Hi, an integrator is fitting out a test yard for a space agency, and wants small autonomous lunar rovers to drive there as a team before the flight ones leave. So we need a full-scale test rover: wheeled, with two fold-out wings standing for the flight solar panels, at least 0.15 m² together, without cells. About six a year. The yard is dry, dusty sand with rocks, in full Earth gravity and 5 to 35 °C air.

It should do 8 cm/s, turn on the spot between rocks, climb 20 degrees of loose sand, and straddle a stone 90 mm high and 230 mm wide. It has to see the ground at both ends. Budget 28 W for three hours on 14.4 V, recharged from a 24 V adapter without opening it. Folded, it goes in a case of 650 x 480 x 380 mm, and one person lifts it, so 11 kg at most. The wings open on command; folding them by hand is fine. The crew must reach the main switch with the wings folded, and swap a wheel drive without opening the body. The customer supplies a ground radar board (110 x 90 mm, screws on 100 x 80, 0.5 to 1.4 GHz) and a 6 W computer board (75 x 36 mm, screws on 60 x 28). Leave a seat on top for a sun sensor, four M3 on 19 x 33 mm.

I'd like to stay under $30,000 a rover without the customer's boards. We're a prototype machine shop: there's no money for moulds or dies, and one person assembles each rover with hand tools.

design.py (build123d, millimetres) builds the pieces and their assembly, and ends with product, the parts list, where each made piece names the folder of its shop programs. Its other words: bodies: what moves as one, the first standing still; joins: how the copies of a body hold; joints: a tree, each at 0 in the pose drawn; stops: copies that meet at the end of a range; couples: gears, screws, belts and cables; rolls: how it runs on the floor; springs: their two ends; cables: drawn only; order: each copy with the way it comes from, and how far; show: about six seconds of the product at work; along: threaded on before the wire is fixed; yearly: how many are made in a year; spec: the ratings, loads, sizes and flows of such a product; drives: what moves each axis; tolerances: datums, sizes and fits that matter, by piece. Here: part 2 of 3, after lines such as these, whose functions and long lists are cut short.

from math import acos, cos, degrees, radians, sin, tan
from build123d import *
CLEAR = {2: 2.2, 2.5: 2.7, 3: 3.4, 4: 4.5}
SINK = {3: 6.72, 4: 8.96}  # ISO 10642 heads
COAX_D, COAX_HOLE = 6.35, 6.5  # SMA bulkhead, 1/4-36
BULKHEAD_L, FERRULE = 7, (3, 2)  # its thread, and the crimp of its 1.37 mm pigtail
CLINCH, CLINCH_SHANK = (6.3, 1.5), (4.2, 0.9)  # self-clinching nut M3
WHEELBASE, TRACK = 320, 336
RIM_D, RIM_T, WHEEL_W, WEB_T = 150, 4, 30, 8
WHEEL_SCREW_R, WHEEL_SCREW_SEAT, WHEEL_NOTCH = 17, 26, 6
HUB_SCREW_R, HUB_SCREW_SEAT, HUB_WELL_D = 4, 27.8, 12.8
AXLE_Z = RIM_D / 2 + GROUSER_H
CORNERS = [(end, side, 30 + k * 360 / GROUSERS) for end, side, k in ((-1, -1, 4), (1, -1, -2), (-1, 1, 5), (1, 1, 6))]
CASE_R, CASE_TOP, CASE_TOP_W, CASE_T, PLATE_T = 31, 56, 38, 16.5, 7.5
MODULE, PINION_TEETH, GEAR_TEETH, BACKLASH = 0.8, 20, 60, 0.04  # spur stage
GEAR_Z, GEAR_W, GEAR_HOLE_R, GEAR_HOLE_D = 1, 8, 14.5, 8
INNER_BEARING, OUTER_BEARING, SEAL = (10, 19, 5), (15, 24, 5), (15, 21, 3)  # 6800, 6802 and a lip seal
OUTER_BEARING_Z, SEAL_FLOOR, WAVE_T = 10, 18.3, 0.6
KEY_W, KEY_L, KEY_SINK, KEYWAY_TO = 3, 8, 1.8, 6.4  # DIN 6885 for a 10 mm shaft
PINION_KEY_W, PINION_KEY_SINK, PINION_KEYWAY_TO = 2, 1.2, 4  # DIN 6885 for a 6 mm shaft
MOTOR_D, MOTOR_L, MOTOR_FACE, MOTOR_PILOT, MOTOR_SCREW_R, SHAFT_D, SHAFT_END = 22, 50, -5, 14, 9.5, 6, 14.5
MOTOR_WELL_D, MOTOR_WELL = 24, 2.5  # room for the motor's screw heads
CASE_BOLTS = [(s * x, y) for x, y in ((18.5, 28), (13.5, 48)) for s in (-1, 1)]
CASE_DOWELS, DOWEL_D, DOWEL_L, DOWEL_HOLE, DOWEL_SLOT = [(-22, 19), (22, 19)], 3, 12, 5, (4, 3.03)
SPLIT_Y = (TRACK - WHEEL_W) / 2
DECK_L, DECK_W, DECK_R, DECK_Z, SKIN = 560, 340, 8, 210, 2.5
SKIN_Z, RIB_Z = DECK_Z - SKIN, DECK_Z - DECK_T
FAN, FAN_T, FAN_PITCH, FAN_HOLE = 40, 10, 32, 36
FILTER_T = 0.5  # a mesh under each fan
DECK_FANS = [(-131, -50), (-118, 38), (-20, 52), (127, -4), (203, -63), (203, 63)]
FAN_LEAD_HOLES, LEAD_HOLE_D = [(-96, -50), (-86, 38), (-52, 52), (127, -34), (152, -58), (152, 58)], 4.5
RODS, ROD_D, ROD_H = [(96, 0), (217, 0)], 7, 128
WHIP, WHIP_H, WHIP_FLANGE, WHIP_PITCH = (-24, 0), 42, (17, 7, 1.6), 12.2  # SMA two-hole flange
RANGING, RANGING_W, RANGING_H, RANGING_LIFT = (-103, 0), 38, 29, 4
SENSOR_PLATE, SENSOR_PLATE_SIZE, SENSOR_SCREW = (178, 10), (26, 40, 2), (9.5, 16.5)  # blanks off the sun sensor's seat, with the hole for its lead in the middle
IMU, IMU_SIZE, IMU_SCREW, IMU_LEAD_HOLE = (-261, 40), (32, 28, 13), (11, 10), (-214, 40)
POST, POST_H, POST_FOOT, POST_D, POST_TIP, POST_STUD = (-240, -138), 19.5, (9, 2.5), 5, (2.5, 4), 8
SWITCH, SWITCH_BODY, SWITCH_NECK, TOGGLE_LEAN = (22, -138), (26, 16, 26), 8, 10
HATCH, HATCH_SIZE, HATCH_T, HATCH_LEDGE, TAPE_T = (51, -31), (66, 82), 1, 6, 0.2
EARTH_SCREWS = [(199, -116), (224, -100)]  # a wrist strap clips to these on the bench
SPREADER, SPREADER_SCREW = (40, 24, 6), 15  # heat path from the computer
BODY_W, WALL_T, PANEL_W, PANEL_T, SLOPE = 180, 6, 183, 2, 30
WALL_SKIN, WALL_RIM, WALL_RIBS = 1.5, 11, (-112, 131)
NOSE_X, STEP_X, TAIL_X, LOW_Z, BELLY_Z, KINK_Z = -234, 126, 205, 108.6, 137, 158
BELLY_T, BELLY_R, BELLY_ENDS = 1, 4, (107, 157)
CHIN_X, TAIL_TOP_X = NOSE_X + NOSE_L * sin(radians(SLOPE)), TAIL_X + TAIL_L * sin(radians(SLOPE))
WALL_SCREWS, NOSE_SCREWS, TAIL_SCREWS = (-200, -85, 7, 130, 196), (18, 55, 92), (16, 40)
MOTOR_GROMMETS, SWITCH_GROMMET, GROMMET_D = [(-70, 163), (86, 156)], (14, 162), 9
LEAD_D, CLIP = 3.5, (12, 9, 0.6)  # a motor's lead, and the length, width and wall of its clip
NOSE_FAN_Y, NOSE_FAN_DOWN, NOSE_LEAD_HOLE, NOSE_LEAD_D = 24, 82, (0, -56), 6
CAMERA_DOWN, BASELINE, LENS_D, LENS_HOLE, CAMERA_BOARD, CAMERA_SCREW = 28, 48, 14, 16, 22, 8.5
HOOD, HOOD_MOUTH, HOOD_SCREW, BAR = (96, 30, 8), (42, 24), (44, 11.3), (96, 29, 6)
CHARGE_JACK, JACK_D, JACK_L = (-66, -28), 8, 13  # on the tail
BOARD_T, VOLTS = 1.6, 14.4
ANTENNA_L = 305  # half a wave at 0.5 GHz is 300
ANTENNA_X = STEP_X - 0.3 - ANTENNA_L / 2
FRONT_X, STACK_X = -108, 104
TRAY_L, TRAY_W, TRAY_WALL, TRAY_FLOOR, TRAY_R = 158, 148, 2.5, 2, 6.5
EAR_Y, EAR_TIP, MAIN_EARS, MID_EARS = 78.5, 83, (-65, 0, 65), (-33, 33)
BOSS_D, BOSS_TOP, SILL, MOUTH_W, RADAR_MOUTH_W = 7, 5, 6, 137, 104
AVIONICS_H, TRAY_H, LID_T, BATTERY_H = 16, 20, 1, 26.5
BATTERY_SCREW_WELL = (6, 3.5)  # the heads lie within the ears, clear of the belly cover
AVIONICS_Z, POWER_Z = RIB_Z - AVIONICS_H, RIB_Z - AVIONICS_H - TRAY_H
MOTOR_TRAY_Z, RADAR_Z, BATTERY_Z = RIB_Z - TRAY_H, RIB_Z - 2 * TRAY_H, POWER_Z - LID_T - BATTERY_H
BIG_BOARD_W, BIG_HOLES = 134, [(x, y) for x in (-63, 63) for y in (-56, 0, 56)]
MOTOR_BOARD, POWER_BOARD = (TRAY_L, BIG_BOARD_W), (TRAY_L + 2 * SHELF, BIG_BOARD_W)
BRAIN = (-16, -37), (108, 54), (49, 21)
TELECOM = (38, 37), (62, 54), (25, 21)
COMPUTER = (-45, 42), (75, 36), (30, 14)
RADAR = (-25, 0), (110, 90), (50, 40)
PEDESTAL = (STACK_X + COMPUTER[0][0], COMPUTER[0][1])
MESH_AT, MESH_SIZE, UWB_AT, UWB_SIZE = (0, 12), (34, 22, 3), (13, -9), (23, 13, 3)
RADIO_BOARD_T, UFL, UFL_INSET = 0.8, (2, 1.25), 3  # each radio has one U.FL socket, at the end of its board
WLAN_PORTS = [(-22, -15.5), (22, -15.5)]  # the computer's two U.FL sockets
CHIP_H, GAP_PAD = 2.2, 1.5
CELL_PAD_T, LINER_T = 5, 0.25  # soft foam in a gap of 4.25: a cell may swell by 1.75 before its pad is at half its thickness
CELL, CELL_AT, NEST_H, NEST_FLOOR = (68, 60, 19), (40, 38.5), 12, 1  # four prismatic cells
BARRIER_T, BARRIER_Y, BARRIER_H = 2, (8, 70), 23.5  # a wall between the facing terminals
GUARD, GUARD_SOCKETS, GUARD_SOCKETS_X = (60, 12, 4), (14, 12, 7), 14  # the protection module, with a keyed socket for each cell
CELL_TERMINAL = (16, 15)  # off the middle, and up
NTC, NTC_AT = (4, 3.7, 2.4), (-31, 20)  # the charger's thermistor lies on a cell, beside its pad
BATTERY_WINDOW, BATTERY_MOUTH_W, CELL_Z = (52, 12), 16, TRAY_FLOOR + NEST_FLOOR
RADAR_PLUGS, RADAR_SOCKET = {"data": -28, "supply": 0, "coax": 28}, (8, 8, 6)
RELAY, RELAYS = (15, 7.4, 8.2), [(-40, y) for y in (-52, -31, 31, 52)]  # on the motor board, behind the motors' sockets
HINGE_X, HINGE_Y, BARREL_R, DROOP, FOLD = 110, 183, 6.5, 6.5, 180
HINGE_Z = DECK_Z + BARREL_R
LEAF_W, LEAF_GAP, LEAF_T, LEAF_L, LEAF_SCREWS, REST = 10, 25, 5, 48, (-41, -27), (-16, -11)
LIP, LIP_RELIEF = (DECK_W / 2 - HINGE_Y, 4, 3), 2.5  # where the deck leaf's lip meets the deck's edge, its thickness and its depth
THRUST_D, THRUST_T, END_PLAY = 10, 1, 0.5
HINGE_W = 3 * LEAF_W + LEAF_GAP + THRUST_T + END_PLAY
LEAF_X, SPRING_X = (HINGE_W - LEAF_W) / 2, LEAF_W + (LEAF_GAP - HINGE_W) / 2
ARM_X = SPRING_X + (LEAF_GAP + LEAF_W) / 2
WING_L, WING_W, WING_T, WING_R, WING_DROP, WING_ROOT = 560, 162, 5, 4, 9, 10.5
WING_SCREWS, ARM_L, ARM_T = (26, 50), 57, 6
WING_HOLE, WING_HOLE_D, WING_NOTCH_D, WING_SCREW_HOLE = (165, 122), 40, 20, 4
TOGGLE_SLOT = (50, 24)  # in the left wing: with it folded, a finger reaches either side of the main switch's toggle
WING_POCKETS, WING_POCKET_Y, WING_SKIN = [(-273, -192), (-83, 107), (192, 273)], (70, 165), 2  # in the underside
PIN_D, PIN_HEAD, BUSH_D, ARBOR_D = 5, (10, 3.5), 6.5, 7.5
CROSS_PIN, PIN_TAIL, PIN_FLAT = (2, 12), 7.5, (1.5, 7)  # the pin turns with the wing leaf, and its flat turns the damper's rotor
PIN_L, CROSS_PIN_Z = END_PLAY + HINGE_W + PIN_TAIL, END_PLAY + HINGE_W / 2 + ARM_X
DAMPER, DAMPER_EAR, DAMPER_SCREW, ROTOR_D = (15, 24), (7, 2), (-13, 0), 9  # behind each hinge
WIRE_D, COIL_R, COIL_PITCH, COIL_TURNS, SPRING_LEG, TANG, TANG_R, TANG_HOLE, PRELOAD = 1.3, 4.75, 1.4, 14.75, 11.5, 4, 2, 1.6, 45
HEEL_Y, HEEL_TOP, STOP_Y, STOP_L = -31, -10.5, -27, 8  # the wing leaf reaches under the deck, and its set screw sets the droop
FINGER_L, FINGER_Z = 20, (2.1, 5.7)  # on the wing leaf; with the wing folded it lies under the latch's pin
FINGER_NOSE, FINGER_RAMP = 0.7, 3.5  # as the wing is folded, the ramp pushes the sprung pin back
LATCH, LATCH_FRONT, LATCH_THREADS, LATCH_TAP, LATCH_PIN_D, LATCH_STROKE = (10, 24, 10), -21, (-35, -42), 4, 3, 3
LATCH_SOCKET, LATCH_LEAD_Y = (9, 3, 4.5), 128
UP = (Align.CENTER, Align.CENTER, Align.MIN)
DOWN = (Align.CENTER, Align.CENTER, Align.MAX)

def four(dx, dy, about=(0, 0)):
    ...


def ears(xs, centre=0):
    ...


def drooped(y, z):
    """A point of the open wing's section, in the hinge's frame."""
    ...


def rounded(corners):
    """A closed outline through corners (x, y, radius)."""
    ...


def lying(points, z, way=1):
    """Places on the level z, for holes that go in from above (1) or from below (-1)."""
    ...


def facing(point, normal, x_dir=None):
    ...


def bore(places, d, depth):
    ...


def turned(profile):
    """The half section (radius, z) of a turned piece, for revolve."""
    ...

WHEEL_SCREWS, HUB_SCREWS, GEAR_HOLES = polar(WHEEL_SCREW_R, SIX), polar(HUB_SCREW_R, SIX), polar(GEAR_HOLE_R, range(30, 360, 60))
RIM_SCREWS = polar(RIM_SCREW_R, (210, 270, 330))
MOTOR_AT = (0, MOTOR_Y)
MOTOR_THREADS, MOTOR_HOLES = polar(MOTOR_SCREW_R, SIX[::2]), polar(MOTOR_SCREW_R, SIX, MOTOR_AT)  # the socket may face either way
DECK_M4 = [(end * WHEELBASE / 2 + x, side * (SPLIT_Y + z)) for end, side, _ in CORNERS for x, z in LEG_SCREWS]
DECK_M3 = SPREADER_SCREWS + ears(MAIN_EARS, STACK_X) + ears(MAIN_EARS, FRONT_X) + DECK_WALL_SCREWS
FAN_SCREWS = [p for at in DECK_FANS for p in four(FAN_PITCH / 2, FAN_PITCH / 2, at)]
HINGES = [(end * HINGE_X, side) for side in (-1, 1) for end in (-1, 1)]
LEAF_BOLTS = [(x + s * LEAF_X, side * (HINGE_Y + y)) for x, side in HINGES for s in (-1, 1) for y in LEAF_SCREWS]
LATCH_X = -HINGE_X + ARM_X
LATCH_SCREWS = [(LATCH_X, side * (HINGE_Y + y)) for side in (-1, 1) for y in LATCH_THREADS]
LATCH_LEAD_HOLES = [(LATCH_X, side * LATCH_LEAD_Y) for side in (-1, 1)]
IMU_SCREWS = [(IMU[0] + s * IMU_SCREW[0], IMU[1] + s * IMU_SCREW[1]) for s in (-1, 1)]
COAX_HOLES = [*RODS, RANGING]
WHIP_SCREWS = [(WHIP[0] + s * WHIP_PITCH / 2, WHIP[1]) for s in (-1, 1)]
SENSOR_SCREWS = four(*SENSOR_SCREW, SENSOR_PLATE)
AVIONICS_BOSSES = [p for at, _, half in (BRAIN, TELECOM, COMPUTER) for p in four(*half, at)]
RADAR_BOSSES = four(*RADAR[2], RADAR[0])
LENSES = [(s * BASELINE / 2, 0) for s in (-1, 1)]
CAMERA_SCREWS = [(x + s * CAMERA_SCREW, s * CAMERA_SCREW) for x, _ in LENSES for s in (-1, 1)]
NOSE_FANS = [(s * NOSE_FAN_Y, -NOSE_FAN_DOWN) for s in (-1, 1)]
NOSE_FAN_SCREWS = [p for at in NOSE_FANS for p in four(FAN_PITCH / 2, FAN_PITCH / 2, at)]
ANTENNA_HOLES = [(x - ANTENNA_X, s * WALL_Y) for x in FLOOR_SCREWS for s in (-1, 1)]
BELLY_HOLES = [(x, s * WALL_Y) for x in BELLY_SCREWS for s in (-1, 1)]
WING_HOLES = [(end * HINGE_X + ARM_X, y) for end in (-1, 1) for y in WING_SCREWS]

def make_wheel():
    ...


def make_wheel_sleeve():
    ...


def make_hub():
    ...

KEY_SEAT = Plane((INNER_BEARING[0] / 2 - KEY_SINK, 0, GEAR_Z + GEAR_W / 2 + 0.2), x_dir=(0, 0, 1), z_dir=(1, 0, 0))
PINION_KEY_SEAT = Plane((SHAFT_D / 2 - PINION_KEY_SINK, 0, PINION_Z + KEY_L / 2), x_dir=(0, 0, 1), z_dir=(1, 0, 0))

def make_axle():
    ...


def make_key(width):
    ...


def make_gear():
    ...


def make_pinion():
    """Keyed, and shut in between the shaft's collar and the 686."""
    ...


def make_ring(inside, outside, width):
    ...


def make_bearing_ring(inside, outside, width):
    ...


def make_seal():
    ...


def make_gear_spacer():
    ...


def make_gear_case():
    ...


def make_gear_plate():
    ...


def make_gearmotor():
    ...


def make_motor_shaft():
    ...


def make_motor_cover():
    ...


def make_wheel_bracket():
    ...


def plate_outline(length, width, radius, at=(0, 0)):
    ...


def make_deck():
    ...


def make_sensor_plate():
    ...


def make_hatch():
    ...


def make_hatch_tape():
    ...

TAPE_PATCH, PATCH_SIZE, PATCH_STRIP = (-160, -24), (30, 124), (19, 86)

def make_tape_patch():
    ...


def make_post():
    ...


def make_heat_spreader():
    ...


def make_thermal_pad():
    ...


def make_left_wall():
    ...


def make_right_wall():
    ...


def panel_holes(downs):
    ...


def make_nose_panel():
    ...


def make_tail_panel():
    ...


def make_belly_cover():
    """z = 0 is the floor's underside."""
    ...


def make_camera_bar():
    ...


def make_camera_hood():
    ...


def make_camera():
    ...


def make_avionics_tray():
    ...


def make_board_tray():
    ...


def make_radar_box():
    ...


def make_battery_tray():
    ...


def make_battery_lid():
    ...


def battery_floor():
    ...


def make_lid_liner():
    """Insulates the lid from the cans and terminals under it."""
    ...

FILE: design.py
def make_cell_nest():
    """Keeps the cells' cans off the tray and off each other, and their terminals apart."""
    with BuildPart() as nest:
        extrude(battery_floor(), NEST_FLOOR)
        with BuildSketch(Plane.XY.offset(NEST_FLOOR)):
            with Locations(*four(*CELL_AT)):
                Rectangle(CELL[0] + 4, CELL[1] + 4)
                Rectangle(CELL[0] + 0.6, CELL[1] + 0.6, mode=Mode.SUBTRACT)
            with Locations(*four(CELL_AT[0] + CELL[0] / 2, CELL_AT[1] + CELL[1] / 2)):
                Rectangle(12, 12, mode=Mode.SUBTRACT)
            add(battery_floor(), mode=Mode.INTERSECT)
        extrude(amount=NEST_H - NEST_FLOOR)
        with Locations(*[(0, s * sum(BARRIER_Y) / 2) for s in (-1, 1)]):
            Box(BARRIER_T, BARRIER_Y[1] - BARRIER_Y[0], BARRIER_H, align=UP)
    return nest.part


def make_cell():
    with BuildPart() as cell:
        with BuildSketch(Plane.YZ):
            with Locations((0, CELL[2] / 2)):
                RectangleRounded(CELL[1], CELL[2], 5)
        extrude(amount=CELL[0] / 2, both=True)
        with Locations(*[(CELL[0] / 2, y, CELL_TERMINAL[1]) for y in (-CELL_TERMINAL[0], CELL_TERMINAL[0])]):
            Box(3, 8, 5)
    return cell.part


def make_cell_pad():
    with BuildPart() as pad:
        extrude(plate_outline(CELL[0] - 12, CELL[1] - 14, 3), CELL_PAD_T)
    return pad.part


def make_protection():
    with BuildPart() as module:
        Box(*GUARD, align=UP)
        with Locations((GUARD_SOCKETS_X, 0)):
            Box(*GUARD_SOCKETS, align=UP)
    return module.part


def make_thermistor():
    with BuildPart() as bead:
        Box(*NTC, align=UP)
        fillet(bead.edges().group_by(Axis.Z)[-1], 0.8)
    return bead.part


def make_radio(length, width, height):
    with BuildPart() as radio:
        Box(length, width, RADIO_BOARD_T, align=UP)
        with Locations((-UFL_INSET, 0)):
            Box(length - 2 * UFL_INSET - 2, width - 3, height, align=UP)
        with Locations((length / 2 - UFL_INSET, 0, RADIO_BOARD_T)):
            Cylinder(UFL[0] / 2, UFL[1], align=UP)
    return radio.part


def make_motor_relay():
    with BuildPart() as relay:
        Box(*RELAY, align=UP)
        chamfer(relay.edges().group_by(Axis.Z)[-1], 0.4)
    return relay.part


def bare_board(size, holes, d=2.7):
    with BuildPart() as board:
        extrude(plate_outline(*size, 2), BOARD_T)
        if holes:
            bore(lying(holes, BOARD_T), d, BOARD_T)
    return board.part


def make_motor_board():
    return bare_board(MOTOR_BOARD, BIG_HOLES)


def make_power_board():
    return bare_board(POWER_BOARD, BIG_HOLES)


def make_controller_board():
    return bare_board(BRAIN[1], four(*BRAIN[2]))


def make_telecom_board():
    return bare_board(TELECOM[1], four(*TELECOM[2]))


def make_radar_antenna():
    return bare_board((ANTENNA_L, PANEL_W), ANTENNA_HOLES, 3.2)


def make_ranging_antenna():
    return bare_board((RANGING_W, RANGING_H), ())


def make_computer():
    with BuildPart() as computer:
        add(bare_board(COMPUTER[1], four(*COMPUTER[2])))
        with Locations((0, 0, BOARD_T)):
            Box(24, 24, CHIP_H, align=UP)
            with Locations((-32, 0), (32, 0)):
                Box(5, 18, 4.2, align=UP)
            with Locations((-19, -8), (-19, 8), (19, -8), (19, 8)):
                Box(9, 10, 1.4, align=UP)
            with Locations(*WLAN_PORTS):
                Cylinder(UFL[0] / 2, UFL[1], align=UP)
    return computer.part


def make_radar_unit():
    with BuildPart() as radar:
        add(bare_board(RADAR[1], four(*RADAR[2])))
        with Locations((0, 0, BOARD_T)):
            with Locations((8, -19), (8, 19)):
                Box(70, 32, 7, align=UP)
            with Locations(*[(-RADAR[2][0], y) for y in RADAR_PLUGS.values()]):
                Box(*RADAR_SOCKET, align=UP)
    return radar.part


# ================================================================ wings
SEAT = -WING_DROP - WING_T  # the wing's underside, square to the wing
TANG_AT = {"deck": (-SPRING_LEG, -COIL_R), "wing": (-COIL_R, -SPRING_LEG)}


def deck_leaf_outline():
    rest = lambda y: WING_DROP / cos(radians(DROOP)) - y * tan(radians(DROOP))  # the folded wing's face
    top, (edge, lip, drop), r = LEAF_T - BARREL_R, LIP, LIP_RELIEF
    foot = [(edge - 2 * r, -BARREL_R, 0), (edge - 2 * r, r - BARREL_R, r), (edge, r - BARREL_R, r), (edge, -BARREL_R - drop, 0.5), (edge + lip, -BARREL_R - drop, 0.5), (edge + lip, -BARREL_R, 2.2)]
    return rounded([(-LEAF_L, -BARREL_R, 0), *foot, (BARREL_R, -BARREL_R, BARREL_R), (BARREL_R, BARREL_R, BARREL_R), (REST[1] + 4, BARREL_R, 3.2), (REST[1], rest(REST[1]), 1),
                    (REST[0], rest(REST[0]), 1), (REST[0] - 4, top, 3.2), (-LEAF_L, top, 1)])


def make_deck_leaf():
    """Drawn across the pin: x outward, y up, z along the pin."""
    with BuildPart() as leaf:
        extrude(deck_leaf_outline(), LEAF_W / 2, both=True)
        Hole(BUSH_D / 2)
        bore(lying([TANG_AT["deck"]], LEAF_W / 2), TANG_HOLE, LEAF_W)
        bore(lying([DAMPER_SCREW], LEAF_W / 2), 3, LEAF_W)
        bore([facing((y, LEAF_T - BARREL_R, 0), (0, 1, 0)) for y in LEAF_SCREWS], CLEAR[3], LEAF_T)
    return leaf.part


def wing_leaf_outline():
    """Heel, arm and finger round the barrel."""
    on_seat = lambda y, below=0: (y, (SEAT - below) / cos(radians(DROOP)) - y * tan(radians(DROOP)))
    finger = [(BARREL_R, FINGER_Z[0], 2.2), (FINGER_L, FINGER_Z[0], 0.2), (FINGER_L, FINGER_Z[0] + FINGER_NOSE, 0.5), (FINGER_L - FINGER_RAMP, FINGER_Z[1], 1.5), (2, BARREL_R, 0)]
    return rounded([(-BARREL_R, BARREL_R, BARREL_R), (-BARREL_R, HEEL_TOP, 2.2), (HEEL_Y, HEEL_TOP, 1), (*on_seat(HEEL_Y, ARM_T), 1),
                    (*drooped(ARM_L, SEAT - ARM_T), 2), (*drooped(ARM_L, SEAT), 0), (*on_seat(BARREL_R), 2.2), *finger])


def make_wing_leaf():
    with BuildPart() as leaf:
        extrude(wing_leaf_outline(), LEAF_W / 2, both=True)
        Hole(PIN_D / 2)
        bore(lying([TANG_AT["wing"]], LEAF_W / 2), TANG_HOLE, LEAF_W)
        bore([facing((-BARREL_R - 1, 0, 0), (-1, 0, 0))], CROSS_PIN[0], 2 * BARREL_R + 2)
        bore([facing((*drooped(y, SEAT), 0), (*drooped(0, 1), 0)) for y in WING_SCREWS], 3, ARM_T)
        bore([facing((STOP_Y, HEEL_TOP, 0), (0, 1, 0))], 3, STOP_L)
    return leaf.part


BUSH_R = BUSH_D / 2 - 0.025  # a slip fit in the deck leaf: the wing leaf shuts the bush in


def bush_profile(d, length):
    return [(d / 2, -length), (d / 2, 0), (BUSH_R, 0), (BUSH_R, LEAF_W - 0.3), (BUSH_R - 0.3, LEAF_W)]


FRONT_BUSH, REAR_BUSH = bush_profile(ARBOR_D, LEAF_GAP - END_PLAY), bush_profile(THRUST_D, THRUST_T)


def hinge_bush(profile):
    with BuildPart() as bush:
        revolve(turned([(0, profile[0][1]), *profile, (0, LEAF_W)]))
        Hole(PIN_D / 2 + 0.025)
    return bush.part


def make_front_bush():
    """Its long collar is the spring's arbor."""
    return hinge_bush(FRONT_BUSH)


def make_rear_bush():
    return hinge_bush(REAR_BUSH)


PIN_R = PIN_D / 2 - 0.02
PIN_PROFILE = [(PIN_HEAD[0] / 2 - 2, -PIN_HEAD[1]), (PIN_HEAD[0] / 2, 2 - PIN_HEAD[1]), (PIN_HEAD[0] / 2, 0), (PIN_R, 0), (PIN_R, PIN_L - 0.4), (PIN_R - 0.4, PIN_L)]


def make_hinge_pin():
    with BuildPart() as pin:
        revolve(turned([(0, -PIN_HEAD[1]), *PIN_PROFILE, (0, PIN_L)]))
        with Locations((PIN_FLAT[0], 0, PIN_L)):
            Box(PIN_D, PIN_D, PIN_FLAT[1], align=(Align.MIN, Align.CENTER, Align.MAX), mode=Mode.SUBTRACT)
        bore([facing((PIN_D / 2, 0, CROSS_PIN_Z), (1, 0, 0))], CROSS_PIN[0], PIN_D)
    return pin.part


def make_damper():
    """Stands on the rear deck leaf at z = 0."""
    with BuildPart() as damper:
        Cylinder(DAMPER[0] / 2, DAMPER[1], align=UP)
        fillet(damper.edges().sort_by(Axis.Z)[-1], 1.5)
        with BuildSketch():
            SlotCenterPoint((DAMPER_SCREW[0] / 2, 0), DAMPER_SCREW, DAMPER_EAR[0])
        extrude(amount=DAMPER_EAR[1])
        bore(lying([DAMPER_SCREW], DAMPER_EAR[1]), CLEAR[3], DAMPER_EAR[1])
        bore(lying([(0, 0)], 0, -1), ROTOR_D - 1.5, 1)
        bore(lying([(0, 0)], 1, -1), ROTOR_D + 0.06, DAMPER[1] - 3)
    return damper.part


def make_damper_rotor():
    with BuildPart() as rotor:
        with Locations((0, 0, 1.05)):
            Cylinder(ROTOR_D / 2, DAMPER[1] - 3.1, align=UP)
        with BuildSketch():
            Circle(PIN_D / 2)
            with Locations((PIN_FLAT[0] + 0.02, 0)):
                Rectangle(PIN_D, PIN_D, align=(Align.MIN, Align.CENTER), mode=Mode.SUBTRACT)
        extrude(amount=PIN_TAIL + 1, mode=Mode.SUBTRACT)
    return rotor.part


def hinge_spring(hand):
    """Coils about z, from the deck leaf's tang to the wing leaf's; hand -1 is the mirror image."""
    rise = COIL_TURNS * COIL_PITCH / 2
    with BuildPart() as spring:
        Cylinder(COIL_R + 0.55 * WIRE_D, 2 * rise + 1.1 * WIRE_D)  # the coils are drawn as a ring
        Hole(COIL_R - 0.55 * WIRE_D)
        for end, start, (x, y) in ((-1, (0, -COIL_R), TANG_AT["deck"]), (1, (-COIL_R, 0), TANG_AT["wing"])):
            with BuildLine() as leg:
                FilletPolyline((hand * start[0], start[1], end * rise), (hand * x, y, end * rise), (hand * x, y, end * (LEAF_GAP / 2 + TANG)), radius=TANG_R)
            with BuildSketch(Plane(leg.wire() @ 0, z_dir=leg.wire() % 0)):
                Circle(WIRE_D / 2)
            sweep(path=leg.wire())
    return spring.part


def make_right_spring():
    return hinge_spring(1)


def make_left_spring():
    return hinge_spring(-1)


def wing_outline(side):
    """y runs outward from the hinge pin, along side."""
    with BuildSketch() as outline:
        add(plate_outline(WING_L, WING_W, WING_R, (0, side * (WING_ROOT + WING_W / 2))))
        for end in (-1, 1):
            with Locations((end * WING_HOLE[0], side * WING_HOLE[1])):
                Circle(WING_HOLE_D / 2, mode=Mode.SUBTRACT)
            with Locations((end * WING_HOLE[0], side * (WING_ROOT + WING_W))):
                Circle(WING_NOTCH_D / 2, mode=Mode.SUBTRACT)
        if side < 0:
            with Locations((SWITCH[0], -HINGE_Y - SWITCH[1] - 2)):
                SlotOverall(*TOGGLE_SLOT, mode=Mode.SUBTRACT)
    return outline.sketch


def wing_pockets(side):
    near, far = WING_POCKET_Y
    with BuildSketch() as pockets:
        for start, end in WING_POCKETS:
            add(plate_outline(end - start, far - near, 10, ((start + end) / 2, side * (near + far) / 2)))
    return pockets.sketch


def wing(side):
    with BuildPart() as panel:
        extrude(wing_outline(side), -WING_T)
        extrude(Plane.XY.offset(-WING_SKIN) * wing_pockets(side), -WING_T, mode=Mode.SUBTRACT)
        bore(lying([(x, side * y) for x, y in WING_HOLES], 0), WING_SCREW_HOLE, WING_T)
    return panel.part


def make_left_wing():
    return wing(-1)


def make_right_wing():
    return wing(1)


def make_latch():
    """Pin puller: stands on z = 0, its nose toward +y."""
    with BuildPart() as latch:
        with Locations((0, LATCH_FRONT - LATCH[1] / 2)):
            Box(*LATCH, align=UP)
        with Locations((0, LATCH_FRONT - LATCH[1] - LATCH_SOCKET[1] / 2, BARREL_R)):
            Box(*LATCH_SOCKET)
        bore(lying([(0, y) for y in LATCH_THREADS], 0, -1), 2.5, LATCH_TAP)
        bore([facing((0, LATCH_FRONT, BARREL_R), (0, 1, 0))], LATCH_PIN_D + 0.06, 3)
        bore([facing((0, LATCH_FRONT - 3, BARREL_R), (0, 1, 0))], LATCH_PIN_D + 1.06, 10 + LATCH_STROKE)
    return latch.part


def make_latch_pin():
    """Sprung out, as it stands without current."""
    with BuildPart() as pin:
        with Locations(facing((0, LATCH_FRONT - 3, BARREL_R), (0, 1, 0))):
            Cylinder(LATCH_PIN_D / 2 + 0.5, 10, align=DOWN)
            Cylinder(LATCH_PIN_D / 2, 3 + LATCH_STROKE, align=UP)
        fillet(pin.edges().sort_by(Axis.Y)[-1], 0.4)
    return pin.part


# ================================================================ bought units and standard parts
def make_fan():
    """It blows toward its struts, at z = 0."""
    with BuildPart() as fan:
        extrude(plate_outline(FAN, FAN, 4), FAN_T)
        # Between its two flanges the frame is a round shroud with four posts
        with BuildSketch(Plane.XY.offset(1.5)):
            Rectangle(FAN, FAN)
            Circle(FAN / 2 - 0.3, mode=Mode.SUBTRACT)
            with Locations(*four(FAN_PITCH / 2, FAN_PITCH / 2)):
                Circle(3.6, mode=Mode.SUBTRACT)
        extrude(amount=FAN_T - 3, mode=Mode.SUBTRACT)
        bore(lying([(0, 0)], FAN_T), FAN_HOLE + 1, FAN_T)
        Cylinder(10, FAN_T - 0.5, align=UP)
        with PolarLocations(14, 4):
            Box(10, 2, 1.5, align=UP)
        with PolarLocations(13.5, 7):
            with Locations((0, 0, 5.5)):
                Box(8, 9, 0.8, rotation=(35, 0, 0))
        bore(lying(four(FAN_PITCH / 2, FAN_PITCH / 2), FAN_T), CLEAR[3], FAN_T)
    return fan.part


# Its weave is drawn as a coarse grid
def make_filter():
    with BuildPart() as mesh:
        with BuildSketch():
            RectangleRounded(FAN, FAN, 4)
            with BuildSketch(mode=Mode.SUBTRACT):
                with GridLocations(FAN_HOLE / 4, FAN_HOLE / 4, 4, 4):
                    Rectangle(FAN_HOLE / 4 - 0.5, FAN_HOLE / 4 - 0.5)
                Circle(FAN_HOLE / 2, mode=Mode.INTERSECT)
        extrude(amount=FILTER_T)
        bore(lying(four(FAN_PITCH / 2, FAN_PITCH / 2), FILTER_T), CLEAR[3], FILTER_T)
    return mesh.part


BASE_H = 4


def bulkhead(flange_d, flange_h):
    """A flange on the deck, an SMA thread through it, and the pigtail's ferrule."""
    with BuildPart() as body:
        Cylinder(flange_d / 2, flange_h, align=UP)
        Cylinder(COAX_D / 2, BULKHEAD_L, align=DOWN)
        Cylinder(FERRULE[0] / 2, BULKHEAD_L + FERRULE[1], align=DOWN)
    return body.part


def make_antenna_base():
    with BuildPart() as base:
        add(bulkhead(11, BASE_H))
        Cylinder(2, BASE_H + 6, align=UP)
    return base.part


def make_rod_antenna():
    with BuildPart() as rod:
        Cylinder(ROD_D / 2, ROD_H - BASE_H, align=UP)
        fillet(rod.edges().sort_by(Axis.Z)[-1], 1.5)
        bore(lying([(0, 0)], 0, -1), 4, 7)
    return rod.part

def make_whip():
    with BuildPart() as whip:
        with BuildSketch():
            SlotOverall(*WHIP_FLANGE[:2])
        extrude(amount=WHIP_FLANGE[2])
        Cylinder(2, 2 * BULKHEAD_L)
        Cylinder(FERRULE[0] / 2, BULKHEAD_L + FERRULE[1], align=DOWN)
        Cylinder(1, WHIP_H, align=UP)
        bore(lying([(s * WHIP_PITCH / 2, 0) for s in (-1, 1)], WHIP_FLANGE[2]), CLEAR[2.5], WHIP_FLANGE[2])
    return whip.part


def make_ranging_jack():
    with BuildPart() as jack:
        add(bulkhead(10, RANGING_LIFT))
        with Locations((0, 0, RANGING_LIFT)):
            Box(8, BOARD_T + 2, 4, align=UP)
            Box(8, BOARD_T, 4, align=UP, mode=Mode.SUBTRACT)
    return jack.part


def make_imu():
    with BuildPart() as imu:
        extrude(plate_outline(*IMU_SIZE[:2], 2), IMU_SIZE[2])
        chamfer(imu.edges().group_by(Axis.Z)[-1], 0.8)
        with Locations((0, -IMU_SIZE[1] / 2, 5)):
            Box(19, 4, 6, mode=Mode.SUBTRACT)
        with Locations(*[facing((s * IMU_SIZE[0] / 2, 0, 7), (s, 0, 0)) for s in (-1, 1)]):
            Cylinder(3, 3, align=UP)
        bore(lying([(s * IMU_SCREW[0], s * IMU_SCREW[1]) for s in (-1, 1)], 0, -1), 2.5, 5)
    return imu.part


def make_switch():
    """z = 0 is the deck's underside."""
    with BuildPart() as switch:
        Box(*SWITCH_BODY, align=DOWN)
        Cylinder(SWITCH_NECK / 2, SKIN + 8, align=UP)
        bore(lying([(0, 0)], SKIN + 8), 4.6, 4.3)
        with Locations(*[(s * 10, 0, -SWITCH_BODY[2]) for s in (-1, 1)]):
            Box(3, 6, 4, align=DOWN)
    return switch.part


def make_toggle():
    with BuildPart() as toggle:
        Sphere(2.27)
        Cone(1.8, 2.6, 19, align=UP)
    return toggle.part


def make_charge_jack():
    with BuildPart() as jack:
        revolve(turned([(0, -JACK_L), (3.25, -JACK_L), (3.25, -JACK_D), (JACK_D / 2, -JACK_D), (JACK_D / 2, 0), (5, 0), (5, 2), (2.85, 2), (2.85, -7), (1, -7), (1, 1), (0, 1)]))
    return jack.part


# Pulled tight behind a grommet, it takes a pull on a motor's lead; drawn round
def make_cable_tie():
    with BuildPart() as tie:
        add(make_ring(5.4, 7.4, 2.5))
        with Locations((0, 5)):
            Box(4, 3.6, 2.5, align=UP)
    return tie.part


def make_lead_clip():
    """Stuck on at z = 0; the lead runs along x, and is pressed in from -y."""
    length, width, wall = CLIP
    with BuildPart() as clip:
        Box(length, width, wall, align=UP)
        with BuildSketch(Plane.YZ):
            with Locations((0, wall + LEAD_D / 2)):
                Circle(LEAD_D / 2 + wall)
                with Locations((0, -LEAD_D / 4)):
                    Rectangle(LEAD_D + 2 * wall, LEAD_D / 2)
                Circle(LEAD_D / 2 - 0.02, mode=Mode.SUBTRACT)
                with Locations((0, -0.1 * LEAD_D)):
                    Rectangle(width, 0.8 * LEAD_D, align=(Align.MAX, Align.CENTER), mode=Mode.SUBTRACT)
        extrude(amount=length / 3, both=True)
    return clip.part


def make_grommet(hole, t, lip):
    r = hole / 2
    with BuildPart() as grommet:
        revolve(turned([(r - lip, -lip), (r + lip, -lip), (r + lip, 0), (r, 0), (r, t), (r + lip, t), (r + lip, t + lip), (r - lip, t + lip)]))
    return grommet.part


def make_screw(kind, d, length):
    """ISO 4762 cap, ISO 7380 button, ISO 10642 countersunk or ISO 4026 set screw."""
    head = {"cap": {2: 3.8, 2.5: 4.5, 3: 5.5}, "button": {2.5: 4.7, 3: 5.7}, "sunk": SINK, "set": {3: 3}}[kind][d] / 2
    top = {"cap": d, "button": 0.55 * d}.get(kind, 0)
    crown = {"cap": [(head, 0), (head, top)], "button": [(head, 0), (head, 0.25), (0.8 * head, 0.6 * top), (0.45 * head, top)], "sunk": [(head, 0)], "set": []}[kind]
    with BuildPart() as screw:
        revolve(turned([(0, -length), (d / 2, -length), (d / 2, d / 2 - head if kind == "sunk" else 0), *crown, (0, top)]))
        with BuildSketch(Plane.XY.offset(top)):
            RegularPolygon({"cap": 0.4, "set": 0.25}.get(kind, 0.32) * d, 6, major_radius=False)
        extrude(amount=-0.4 * d, mode=Mode.SUBTRACT)
    return screw.part


def make_nut(d, flats, height, collar=0):
    with BuildPart() as nut:
        with BuildSketch():
            RegularPolygon(flats / 2, 6, major_radius=False)
        extrude(amount=height)
        if collar:
            Cylinder(flats / 2 - 0.2, height + collar, align=UP)
        Hole(d / 2)
    return nut.part


def make_flanged_screw(d, length):
    """ISO 7380-2."""
    with BuildPart() as screw:
        add(make_screw("button", d, length))
        Cylinder(1.15 * d, 0.4, align=UP)
    return screw.part


def make_clinch_nut():
    with BuildPart() as nut:
        Cylinder(CLINCH[0] / 2, CLINCH[1], align=UP)
        Cylinder(CLINCH_SHANK[0] / 2, CLINCH_SHANK[1], align=DOWN)
        Hole(1.5)
    return nut.part


# Its slit is left out
def make_spring_pin():
    with BuildPart() as pin:
        Cylinder(CROSS_PIN[0] / 2, CROSS_PIN[1])
        chamfer(pin.edges().filter_by(GeomType.CIRCLE), 0.2)
        Hole(CROSS_PIN[0] / 2 - 0.4)
    return pin.part


def make_dowel():
    with BuildPart() as dowel:
        Cylinder(DOWEL_D / 2, DOWEL_L, align=UP)
        chamfer(dowel.edges().filter_by(GeomType.CIRCLE), 0.3)
    return dowel.part


# ================================================================ where everything stands
DRIVES = [facing((end * WHEELBASE / 2, side * SPLIT_Y, AXLE_Z), (0, side, 0), (-side, 0, 0)) for end, side, _ in CORNERS]
AXLES = [drive * Rot(0, 0, turn) for drive, (_, _, turn) in zip(DRIVES, CORNERS)]
MOTORS = [drive * Pos(*MOTOR_AT) for drive in DRIVES]
SOCKETS = [motor * Rot(0, 0, 90 - 90 * end * side) for motor, (end, side, _) in zip(MOTORS, CORNERS)]  # toward the rover's middle
PINIONS = [motor * Rot(0, 0, 180 / PINION_TEETH - turn * GEAR_TEETH / PINION_TEETH) for motor, (_, _, turn) in zip(MOTORS, CORNERS)]
NOSE = facing((NOSE_X, 0, RIB_Z), (-cos(radians(SLOPE)), 0, -sin(radians(SLOPE))), (0, -1, 0))
TAIL = facing((TAIL_TOP_X, 0, RIB_Z), (cos(radians(SLOPE)), 0, -sin(radians(SLOPE))), (0, 1, 0))
EYES = [panel * Pos(0, -CAMERA_DOWN) for panel in (NOSE, TAIL)]
AVIONICS, POWER, BATTERY = (Pos(STACK_X, 0, z) for z in (AVIONICS_Z, POWER_Z, BATTERY_Z))
MOTOR_TRAY, RADAR_BOX = (Location((FRONT_X, 0, z), (0, 0, 180)) for z in (MOTOR_TRAY_Z, RADAR_Z))
RADAR_BOARD = RADAR_BOX * Pos(*RADAR[0], BOSS_TOP)
BRAIN_BOARD, TELECOM_BOARD, COMPUTER_BOARD = (AVIONICS * Pos(*at, BOSS_TOP) for at, _, _ in (BRAIN, TELECOM, COMPUTER))
CELLS = [BATTERY * Location((x, y, CELL_Z), (0, 0, 0 if x < 0 else 180)) for x, y in four(*CELL_AT)]
PINS = [facing((x, side * HINGE_Y, HINGE_Z), (1, 0, 0), (0, 1, 0)) for x, side in HINGES]
DECK_LEAVES, WING_LEAVES = ([facing((x + shift, side * HINGE_Y, HINGE_Z), (side, 0, 0), (0, side, 0)) for x, side in HINGES for shift in shifts] for shifts in ((-LEAF_X, LEAF_X), (ARM_X,)))
OUTWARD_PINS = [pin * Rot(0, 0, 90 - 90 * side) for pin, (_, side) in zip(PINS, HINGES)]
FILTERS = lying(DECK_FANS, DECK_Z) + [NOSE * place for place in lying(NOSE_FANS, PANEL_T)]
FANS = lying(DECK_FANS, DECK_Z + FILTER_T) + [NOSE * place for place in lying(NOSE_FANS, PANEL_T + FILTER_T + FAN_T, -1)]  # the deck's blow in, the nose's out
TOGGLE = Location((*SWITCH, DECK_Z + 6), (0, -TOGGLE_LEAN, 0))
WINGS = [Location((0, side * HINGE_Y, HINGE_Z), (-side * DROOP, 0, 0)) * Pos(0, 0, -WING_DROP) for side in (-1, 1)]
LATCHES = [Location((LATCH_X, side * HINGE_Y, DECK_Z), (0, 0, 90 - 90 * side)) for side in (-1, 1)]
GROMMETS = [facing((x, side * (BODY_W / 2 - WALL_SKIN), z), (0, side, 0)) for side, (x, z) in [*[(s, at) for s in (-1, 1) for at in MOTOR_GROMMETS], (-1, SWITCH_GROMMET)]]
CLIP_X = STACK_X + MAIN_EARS[0]  # holds the rear motor's lead in the wall's pocket, clear of the battery's front ear
CLIPS = [facing((CLIP_X, side * (BODY_W / 2 - WALL_SKIN), MOTOR_GROMMETS[1][1]), (0, -side, 0), (-side, 0, 0)) for side in (-1, 1)]
THERMISTOR = CELLS[0] * Pos(*NTC_AT, CELL[2])
SEAT_Z = BOSS_TOP + BOARD_T


def on(frames, points, z, way=1):
    return [frame * place for frame in frames for place in lying(points, z, way)]


def many(piece, places):
    return [place * piece for place in places]


def lifted(frames, z):
    return [frame * Pos(0, 0, z) for frame in frames]


if __name__ == "__main__":
    board_screws = on([AVIONICS], AVIONICS_BOSSES, SEAT_Z) + on([POWER, MOTOR_TRAY], BIG_HOLES, SEAT_Z) + on([RADAR_BOX], RADAR_BOSSES, SEAT_Z)
    panel_screws = on([NOSE], panel_holes(NOSE_SCREWS), PANEL_T) + on([TAIL], panel_holes(TAIL_SCREWS), PANEL_T)
    belly_screws = lying(BELLY_HOLES, BELLY_Z - BELLY_T, -1) + on([Pos(ANTENNA_X, 0)], ANTENNA_HOLES, LOW_Z - BOARD_T, -1)
    wing_screws = [frame * Pos(x, side * y) for frame, side in zip(WINGS, (-1, 1)) for x, y in WING_HOLES]
    lock_nut = make_nut(3, 5.5, 2.4, 1.6)
    assembly = Compound(children=[
        Pos(0, 0, DECK_Z) * make_deck(),  # Deck-1
        *many(make_wheel(), AXLES),  # Wheel
        *many(make_wheel_sleeve(), on(AXLES, WHEEL_SCREWS, WHEEL_W - WEB_T)),  # Wheel sleeve
        *many(make_hub(), AXLES),  # Hub
        *many(make_axle(), AXLES),  # Axle
        *many(make_key(KEY_W), [axle * KEY_SEAT.location for axle in AXLES]),  # Key
        *many(make_gear(), lifted(AXLES, GEAR_Z)),  # Spur gear
        *many(make_gear_spacer(), AXLES),  # Gear spacer
        *many(make_pinion(), PINIONS),  # Pinion
        *many(make_key(PINION_KEY_W), [pinion * PINION_KEY_SEAT.location for pinion in PINIONS]),  # Pinion key
        *many(make_gearmotor(), lifted(SOCKETS, MOTOR_FACE)),  # Gearmotor
        *many(make_motor_shaft(), PINIONS),  # Gearmotor shaft
        *many(make_motor_cover(), lifted(SOCKETS, -PLATE_T)),  # Motor cover
        *many(make_gear_case(), DRIVES),  # Gear case
        *many(make_gear_plate(), DRIVES),  # Gear plate
        *many(make_wheel_bracket(), DRIVES),  # Wheel bracket
        *many(make_bearing_ring(10, 12.9, 5), lifted(DRIVES, -INNER_BEARING[2])),  # Inboard bearing inner ring
        *many(make_bearing_ring(13, 19, 5), lifted(DRIVES, -INNER_BEARING[2])),  # Inboard bearing outer ring
        *many(make_bearing_ring(15, 17.9, 5), lifted(DRIVES, OUTER_BEARING_Z)),  # Outboard bearing inner ring
        *many(make_bearing_ring(18, 24, 5), lifted(DRIVES, OUTER_BEARING_Z)),  # Outboard bearing outer ring
        *many(make_bearing_ring(6, 8.2, 5), lifted(MOTORS, OUTER_BEARING_Z)),  # Pinion bearing inner ring
        *many(make_bearing_ring(8.3, 13, 5), lifted(MOTORS, OUTER_BEARING_Z)),  # Pinion bearing outer ring
        *many(make_ring(15.5, 18.7, WAVE_T), lifted(DRIVES, -INNER_BEARING[2] - WAVE_T)),  # Wave spring
        *many(make_seal(), lifted(DRIVES, SEAL_FLOOR - SEAL[2])),  # Dust seal
        *many(make_dowel(), on(DRIVES, CASE_DOWELS, -PLATE_T)),  # Dowel
        *many(make_screw("cap", 2, 6), on(SOCKETS, MOTOR_THREADS, -MOTOR_WELL)),  # Motor screw, thread lock
        *many(make_screw("cap", 2.5, 12), on(DRIVES, RIM_SCREWS, -PLATE_T, -1)),  # Case screw, thread lock
        *many(make_screw("cap", 3, 30), on(DRIVES, CASE_BOLTS, CASE_T)),  # Case bolt, thread lock
        *many(make_screw("cap", 2, 8), on(AXLES, HUB_SCREWS, HUB_SCREW_SEAT)),  # Hub screw, thread lock
        *many(make_screw("cap", 2.5, 8), on(AXLES, WHEEL_SCREWS, WHEEL_SCREW_SEAT)),  # Wheel screw, thread lock
        *many(make_screw("sunk", 4, 16), lying(DECK_M4, DECK_Z)),  # Bracket screw, thread lock
        *many(make_screw("sunk", 3, 14), lying(DECK_M3, DECK_Z)),  # Deck screw
        facing((0, WALL_T - BODY_W / 2, 0), (0, -1, 0), (1, 0, 0)) * make_left_wall(),  # Left wall-1
        facing((0, BODY_W / 2 - WALL_T, 0), (0, -1, 0), (1, 0, 0)) * make_right_wall(),  # Right wall-1
        NOSE * make_nose_panel(),  # Nose panel-1
        TAIL * make_tail_panel(),  # Tail panel-1
        Pos(0, 0, BELLY_Z - BELLY_T) * make_belly_cover(),  # Belly cover-1
        Pos(ANTENNA_X, 0, LOW_Z - BOARD_T) * make_radar_antenna(),  # Radar antenna-1
        *many(make_screw("button", 3, 8), panel_screws),  # Panel screw, thread lock
        *many(make_screw("button", 3, 6), belly_screws),  # Belly screw, thread lock
        *many(make_grommet(GROMMET_D, WALL_SKIN, 1.5), GROMMETS),  # Grommet
        *many(make_grommet(LEAD_HOLE_D, SKIN, 0.75), lying([*FAN_LEAD_HOLES, *LATCH_LEAD_HOLES, IMU_LEAD_HOLE], SKIN_Z)),  # Deck grommet
        NOSE * Pos(*NOSE_LEAD_HOLE) * make_grommet(NOSE_LEAD_D, PANEL_T, 1),  # Nose grommet-1
        *many(make_cable_tie(), lifted(GROMMETS[:4], -4)),  # Cable tie
        *many(make_lead_clip(), CLIPS),  # Lead clip
        TAIL * Pos(*CHARGE_JACK, PANEL_T) * make_charge_jack(),  # Charge jack-1
        TAIL * Pos(*CHARGE_JACK, -4) * make_nut(JACK_D, 13, 4),  # Jack nut-1
        *many(make_camera_bar(), EYES),  # Camera bar
        *many(make_camera_hood(), lifted(EYES, PANEL_T)),  # Camera hood
        *many(make_camera(), on(EYES, LENSES, -BAR[2])),  # Camera
        *many(make_screw("cap", 2, 6), on(EYES, CAMERA_SCREWS, -BAR[2] - BOARD_T, -1)),  # Camera screw
        *many(make_screw("button", 2.5, 16), on(EYES, four(*HOOD_SCREW), PANEL_T + HOOD[2])),  # Hood screw
        *many(make_filter(), FILTERS),  # Fan filter
        *many(make_fan(), FANS),  # Fan
        *many(make_screw("button", 3, 20), lying(FAN_SCREWS, SKIN_Z, -1)),  # Fan screw, thread lock
        *many(make_screw("button", 3, 20), on([NOSE], NOSE_FAN_SCREWS, 0, -1)),  # Nose fan screw
        *many(lock_nut, lying(FAN_SCREWS, DECK_Z + FILTER_T + FAN_T) + on([NOSE], NOSE_FAN_SCREWS, PANEL_T + FILTER_T + FAN_T) + lying([POST, *EARTH_SCREWS], SKIN_Z, -1)),  # Lock nut
        AVIONICS * make_avionics_tray(),  # Avionics tray-1
        *many(make_board_tray(), [POWER, MOTOR_TRAY]),  # Board tray
        RADAR_BOX * make_radar_box(),  # Radar box-1
        BATTERY * make_battery_tray(),  # Battery tray-1
        BATTERY * Pos(0, 0, BATTERY_H) * make_battery_lid(),  # Battery lid-1
        BATTERY * Pos(0, 0, BATTERY_H - LINER_T) * make_lid_liner(),  # Lid liner-1
        BATTERY * Pos(0, 0, TRAY_FLOOR) * make_cell_nest(),  # Cell nest-1
        *many(make_cell(), CELLS),  # Cell
        *many(make_cell_pad(), lifted(CELLS, BATTERY_H - LINER_T - CELL_Z - CELL_PAD_T)),  # Cell pad
        BATTERY * Pos(-CELL_AT[0], 0, CELL_Z) * make_protection(),  # Battery protection-1
        THERMISTOR * make_thermistor(),  # Cell thermistor-1
        BRAIN_BOARD * make_controller_board(),  # Controller board-1
        TELECOM_BOARD * make_telecom_board(),  # Telecom board-1
        TELECOM_BOARD * Pos(*MESH_AT, BOARD_T) * make_radio(*MESH_SIZE),  # Mesh radio-1
        TELECOM_BOARD * Pos(*UWB_AT, BOARD_T) * make_radio(*UWB_SIZE),  # Ranging radio-1
        COMPUTER_BOARD * make_computer(),  # Computer-1
        Pos(*PEDESTAL, RIB_Z - SPREADER[2]) * make_heat_spreader(),  # Heat spreader-1
        Pos(*PEDESTAL, RIB_Z - SPREADER[2] - GAP_PAD) * make_thermal_pad(),  # Thermal pad-1
        POWER * Pos(0, 0, BOSS_TOP) * make_power_board(),  # Power board-1
        MOTOR_TRAY * Pos(0, 0, BOSS_TOP) * make_motor_board(),  # Motor board-1
        *many(make_motor_relay(), on([MOTOR_TRAY], RELAYS, SEAT_Z)),  # Motor relay
        RADAR_BOARD * make_radar_unit(),  # Radar unit-1
        *many(make_screw("cap", 2.5, 6), board_screws),  # Board screw
        *many(make_screw("cap", 3, 25), on([POWER], ears(MID_EARS), 0, -1) + on([RADAR_BOX], ears(MAIN_EARS), 0, -1)),  # Tray screw
        *many(make_screw("cap", 3, 30), on([BATTERY], ears(MAIN_EARS), BATTERY_SCREW_WELL[1], -1)),  # Battery screw
        Pos(*HATCH, DECK_Z - HATCH_T) * make_hatch(),  # Hatch-1
        Pos(*HATCH, DECK_Z) * make_hatch_tape(),  # Hatch tape-1
        Pos(*TAPE_PATCH, DECK_Z) * make_tape_patch(),  # Tape patch-1
        Pos(*SENSOR_PLATE, DECK_Z) * make_sensor_plate(),  # Sensor plate-1
        *many(make_screw("button", 3, 6), lying(SENSOR_SCREWS, DECK_Z + SENSOR_PLATE_SIZE[2])),  # Plate screw, thread lock
        Pos(*POST, DECK_Z) * make_post(),  # Post-1
        *many(make_screw("cap", 3, 8), lying(EARTH_SCREWS, DECK_Z)),  # Earth screw
        *many(make_antenna_base(), lying(RODS, DECK_Z)),  # Antenna base
        *many(make_rod_antenna(), lying(RODS, DECK_Z + BASE_H)),  # Rod antenna
        Pos(*WHIP, DECK_Z) * make_whip(),  # Whip antenna-1
        *many(make_screw("button", 2.5, 6), lying(WHIP_SCREWS, DECK_Z + WHIP_FLANGE[2])),  # Whip screw, thread lock
        Pos(*RANGING, DECK_Z) * make_ranging_jack(),  # Ranging jack-1
        facing((RANGING[0], RANGING[1] + BOARD_T / 2, DECK_Z + RANGING_LIFT + RANGING_H / 2), (0, -1, 0), (1, 0, 0)) * make_ranging_antenna(),  # Ranging antenna-1
        *many(make_nut(COAX_D, 8, 2), lying(COAX_HOLES, SKIN_Z, -1)),  # Antenna nut
        Pos(*IMU, DECK_Z) * make_imu(),  # Inertial unit-1
        *many(make_screw("cap", 2.5, 6), lying(IMU_SCREWS, SKIN_Z, -1)),  # Inertial unit screw
        Pos(*SWITCH, SKIN_Z) * make_switch(),  # Main switch-1
        TOGGLE * make_toggle(),  # Switch toggle-1
        Pos(*SWITCH, DECK_Z) * make_nut(SWITCH_NECK, 11, 2),  # Switch nut-1
        WINGS[0] * make_left_wing(),  # Left wing-1
        WINGS[1] * make_right_wing(),  # Right wing-1
        *many(make_deck_leaf(), DECK_LEAVES),  # Deck leaf
        *many(make_wing_leaf(), WING_LEAVES),  # Wing leaf
        *many(make_front_bush(), on(PINS, [(0, 0)], LEAF_W / 2 - LEAF_X, -1)),  # Front bush
        *many(make_rear_bush(), lifted(PINS, LEAF_X - LEAF_W / 2)),  # Rear bush
        *many(make_hinge_pin(), lifted(OUTWARD_PINS, -HINGE_W / 2 - END_PLAY)),  # Hinge pin
        *many(make_spring_pin(), [leaf * Rot(0, 90, 0) for leaf in WING_LEAVES]),  # Cross pin
        *many(make_damper(), lifted(OUTWARD_PINS, HINGE_W / 2)),  # Hinge damper
        *many(make_damper_rotor(), lifted(OUTWARD_PINS, HINGE_W / 2)),  # Damper rotor
        *many(make_screw("cap", 3, 8), on(OUTWARD_PINS, [DAMPER_SCREW], HINGE_W / 2 + DAMPER_EAR[1])),  # Damper screw, thread lock
        *many(make_left_spring(), lifted(PINS[:2], SPRING_X)),  # Left spring
        *many(make_right_spring(), lifted(PINS[2:], SPRING_X)),  # Right spring
        *many(make_screw("set", 3, STOP_L), [leaf * facing((STOP_Y, SKIN_Z - HINGE_Z - STOP_L, 0), (0, -1, 0)) for leaf in WING_LEAVES]),  # Stop screw, thread lock
        *many(make_screw("button", 3, 10), lying(LEAF_BOLTS, DECK_Z + LEAF_T)),  # Leaf screw, thread lock
        *many(make_clinch_nut(), lying(LEAF_BOLTS, SKIN_Z, -1)),  # Clinch nut
        *many(make_flanged_screw(3, 10), wing_screws),  # Wing screw
        *many(make_latch(), LATCHES),  # Wing latch
        *many(make_latch_pin(), LATCHES),  # Latch pin
        *many(make_screw("cap", 2.5, 6), lying(LATCH_SCREWS, SKIN_Z, -1)),  # Latch screw, thread lock
    ])


# ================================================================ the product
def each(name, k, count):
    """The names of group k, where a piece's copies come in groups of count."""
    return span(name, k * count + 1, (k + 1) * count)


def span(name, first, last):
    return [f"{name}-{n}" for n in range(first, last + 1)]


def made(folder, material, finish, **more):
    return {"folder": folder, "material": material, "finish": finish, **more}


def unit(name, finish, material, grams, *threads, **more):
    return {"bought": name, "finish": finish, "material": material, "grams": grams, **({"threads": list(threads)} if threads else {}), **more}


def thread(male, d, pitch, start, end, at=(0, 0)):
    return {"male": male, "d": d, "pitch": pitch, "from": [*at, start], "to": [*at, end]}


def screw(name, finish="stainless steel"):
    return {"bought": name, "finish": finish}


def spot(frame, *point):
    return list((frame * Pos(*point)).position)


def way(frame, *direction):
    return [round(v, 6) for v in (frame * Pos(*direction)).position - frame.position]


def put(copies, direction=None, travel=40, **more):
    step = {"put": [copies] if isinstance(copies, str) else copies, **more}
    return {**step, "from": direction, "travel": travel} if direction else step


def both(joint, to, seconds):
    return {"move": {f"{side} {joint}": to for side in ("left", "right")}, "seconds": seconds}


def group(name, steps, direction, travel):
    return [{"group": name, "steps": steps}, put("@" + name, direction, travel)]


ALUMINIUM, HARD_ALUMINIUM, SHEET, STAINLESS = "aluminium 6061-T6", "aluminium 7075-T6", "aluminium 5052-H32", "stainless steel 303"
WHITE, AMBER, BLACK = "#e9edf2 paint", "#3d1f0a paint", "#1d1d21 anodised aluminium"
GEARMOTOR = "brushless motor 22 mm, 12 V 6 W, winding 4 ohm and 0.12 mH, with 157:1 gearhead for 0.8 N m, keyed 6 mm shaft for 65 N radial, and Hall sensor encoder"
PIN_PULLER = "self-resetting shape-memory pin puller, linear actuator 12 V 4 W, 22 N, stroke 3 mm, pin sprung out with 3 N, with end switch"
ROTARY_DAMPER = "rotary damper with silicone oil, 15 x 24, endless both ways, 0.25 N m at 20 rpm"
TOGGLE_SWITCH = "toggle switch, on-off, 28 V 15 A"
SMA = thread(True, COAX_D, 0.706, 0, -BULKHEAD_L)
PIECES = {
    "Deck": made("deck", ALUMINIUM, WHITE),
    "Wheel": made("wheel", "PA12", "#e2603a plastic"),
    "Wheel sleeve": made("wheel_sleeve", STAINLESS, "stainless steel"),
    "Hub": made("hub", ALUMINIUM, "aluminium"),
    "Axle": made("axle", STAINLESS, "stainless steel"),
    "Spur gear": made("spur_gear", "alloy steel 42CrMo4", "blackened steel"),
    "Pinion": made("pinion", "alloy steel 42CrMo4", "blackened steel"),
    "Gear spacer": made("gear_spacer", STAINLESS, "stainless steel"),
    "Motor cover": made("motor_cover", "PA12", "#6b3410 paint"),
    "Gear case": made("gear_case", ALUMINIUM, BLACK),
    "Gear plate": made("gear_plate", ALUMINIUM, BLACK),
    "Wheel bracket": made("wheel_bracket", ALUMINIUM, BLACK),
    "Left wall": made("left_wall", ALUMINIUM, AMBER),
    "Right wall": made("right_wall", ALUMINIUM, AMBER),
    "Nose panel": made("nose_panel", SHEET, AMBER),
    "Tail panel": made("tail_panel", SHEET, AMBER),
    "Belly cover": made("belly_cover", SHEET, AMBER),
    "Camera bar": made("camera_bar", ALUMINIUM, "aluminium"),
    "Camera hood": made("camera_hood", "PA12", "#3a3d42 plastic"),
    "Avionics tray": made("avionics_tray", ALUMINIUM, "aluminium"),
    "Board tray": made("board_tray", ALUMINIUM, "aluminium"),
    "Radar box": made("radar_box", ALUMINIUM, "aluminium"),
    "Battery tray": made("battery_tray", ALUMINIUM, "aluminium"),
    "Battery lid": made("battery_lid", SHEET, "aluminium"),
    "Lid liner": made("lid_liner", "PET", "white plastic"),
    "Cell nest": made("cell_nest", "PA12", "white plastic"),
    "Cell pad": made("cell_pad", "foam", "dark grey foam"),
    "Heat spreader": made("heat_spreader", ALUMINIUM, "aluminium"),
    "Motor board": made("motor_board", "FR4", "green plastic"),
    "Power board": made("power_board", "FR4", "green plastic"),
    "Controller board": made("controller_board", "FR4", "green plastic"),
    "Telecom board": made("telecom_board", "FR4", "green plastic"),
    "Radar antenna": made("radar_antenna", "FR4", "#3d1f0a plastic"),
    "Ranging antenna": made("ranging_antenna", "FR4", "#d9dad2 plastic"),
    "Hatch": made("hatch", SHEET, "#77787a anodised aluminium"),
    "Hatch tape": made("hatch_tape", "PET", "#c98f12 plastic"),

    "Tape patch": made("tape_patch", "PET", "#c98f12 plastic"),
    "Sensor plate": made("sensor_plate", SHEET, "aluminium"),
    "Post": made("post", STAINLESS, "stainless steel"),
    "Left wing": made("left_wing", "PC", "#8a4a22 plastic"),
    "Right wing": made("right_wing", "PC", "#8a4a22 plastic"),
    "Deck leaf": made("deck_leaf", HARD_ALUMINIUM, BLACK),
    "Wing leaf": made("wing_leaf", HARD_ALUMINIUM, BLACK),
    "Front bush": made("front_bush", "acetal (POM)", "black plastic"),
    "Rear bush": made("rear_bush", "acetal (POM)", "black plastic"),
    "Hinge pin": made("hinge_pin", "stainless steel 420", "stainless steel"),
    "Left spring": made("left_spring", "stainless spring steel 301", "#2c2c30 steel"),
    "Right spring": made("right_spring", "stainless spring steel 301", "#2c2c30 steel"),
    "Gearmotor": unit(GEARMOTOR, "stainless steel", "steel", 92, *[thread(False, 2, 0.4, 0, -4.5, at) for at in MOTOR_THREADS]),
    "Gearmotor shaft": unit(GEARMOTOR, "stainless steel", "steel", 6),
    "Key": unit("parallel key DIN 6885 A 3x3x8", "steel", "steel", 0.5),
    "Pinion key": unit("parallel key DIN 6885 A 2x2x8", "steel", "steel", 0.2),
    "Inboard bearing inner ring": {"bought": "BEARING 6800"},
    "Inboard bearing outer ring": {"bought": "BEARING 6800"},
    "Outboard bearing inner ring": {"bought": "BEARING 6802"},
    "Outboard bearing outer ring": {"bought": "BEARING 6802"},
    "Pinion bearing inner ring": {"bought": "BEARING 686"},
    "Pinion bearing outer ring": {"bought": "BEARING 686"},
    # The wave spring is drawn flat, at its fitted height
    "Wave spring": unit("wave spring washer for a 19 mm bearing, 15.5 x 18.7 x 0.25, free height 1.5, 50 N at 0.6", "stainless steel", "stainless steel", 0.2),
    "Dust seal": unit("spring-loaded PTFE lip seal in a steel case, 15x21x3", "dark grey plastic", "PTFE", 1),
    "Grommet": unit("rubber grommet 6 x 9 x 1.5", "black rubber", "rubber EPDM", 0.4),
    "Deck grommet": unit("silicone grommet 3 x 4.5 x 2.5", "white rubber", "silicone", 0.1),
    "Nose grommet": unit("silicone grommet 4 x 6 x 2", "black rubber", "silicone", 0.1),
    "Cable tie": unit("cable tie 2.5 x 100, cut short", "black plastic", "PA6", 0.1),
    "Lead clip": unit("self-adhesive cable clip for 3.5 mm, 12 x 9", "white plastic", "PA6", 0.2),
    "Camera": unit("global shutter camera module 3.3 V 0.3 W with M12 lens", "black plastic", "plastic", 9),
    "Fan": unit("fan 40x40x10 5 V 0.5 W", "#26272a plastic", "plastic", 14),
    "Fan filter": unit("fan filter 40 mm, stainless mesh of 0.1 mm in a flat frame", "blackened steel", "stainless steel", 2),
    "Thermal pad": unit("ceramic-filled thermal gap pad 22 x 22 x 1.5, 3 W/m K", "light blue rubber", "silicone", 2),
    "Cell": unit("prismatic lithium-ion cell 3.6 V 6.8 Ah, 68x60x19, sleeved, with welded and covered leads and a keyed plug", "#6f8fa0 plastic", "aluminium", 150),
    "Battery protection": unit("4S battery protection and balancing module 14.4 V 8 A with thermistor and a socket for each cell", "green plastic", "FR4", 8),
    "Cell thermistor": unit("NTC thermistor 103AT, 10 k, with lead and keyed plug", "black plastic", "plastic", 0.1),
    "Mesh radio": unit("XBee SMT mesh radio module 2.4 GHz 3.3 V 0.5 W, U.FL version", "tin", "FR4", 5),
    "Ranging radio": unit("DW1000 ultra-wideband ranging module 3.3 V 0.4 W, U.FL version without chip aerial, on the DWM1000 land pattern", "tin", "FR4", 2),
    "Computer": unit("VOXL computer module, Snapdragon 821, 5 V 6 W, two U.FL ports for WLAN", "#1f3f8f plastic", "FR4", 24),
    "Motor relay": unit("signal relay with two changeover contacts 2 A, 12 V coil 0.14 W, 15 x 7.4 x 8.2", "black plastic", "plastic", 2),
    "Radar unit": unit("ground-penetrating radar transceiver board, 0.5 to 1.4 GHz, 5 V 3 W", "tin", "FR4", 120),
    "Antenna base": unit("SMA bulkhead antenna base with crimped pigtail and U.FL plug", "gold", "brass", 6, SMA, thread(True, 4, 0.7, BASE_H, BASE_H + 6)),
    "Rod antenna": unit("rod antenna 2.4 GHz, 7 x 124", "white plastic", "plastic", 9, thread(False, 4, 0.7, 0, 7)),
    "Whip antenna": unit("whip antenna 2.4 GHz on a two-hole flange, with crimped pigtail and U.FL plug", "gold", "brass", 3.5),
    "Ranging jack": unit("SMA bulkhead jack, edge launch, with crimped pigtail and U.FL plug", "gold", "brass", 4, SMA),
    "Antenna nut": unit("SMA nut 1/4-36", "gold", "brass", 0.5, thread(False, COAX_D, 0.706, 0, 2)),
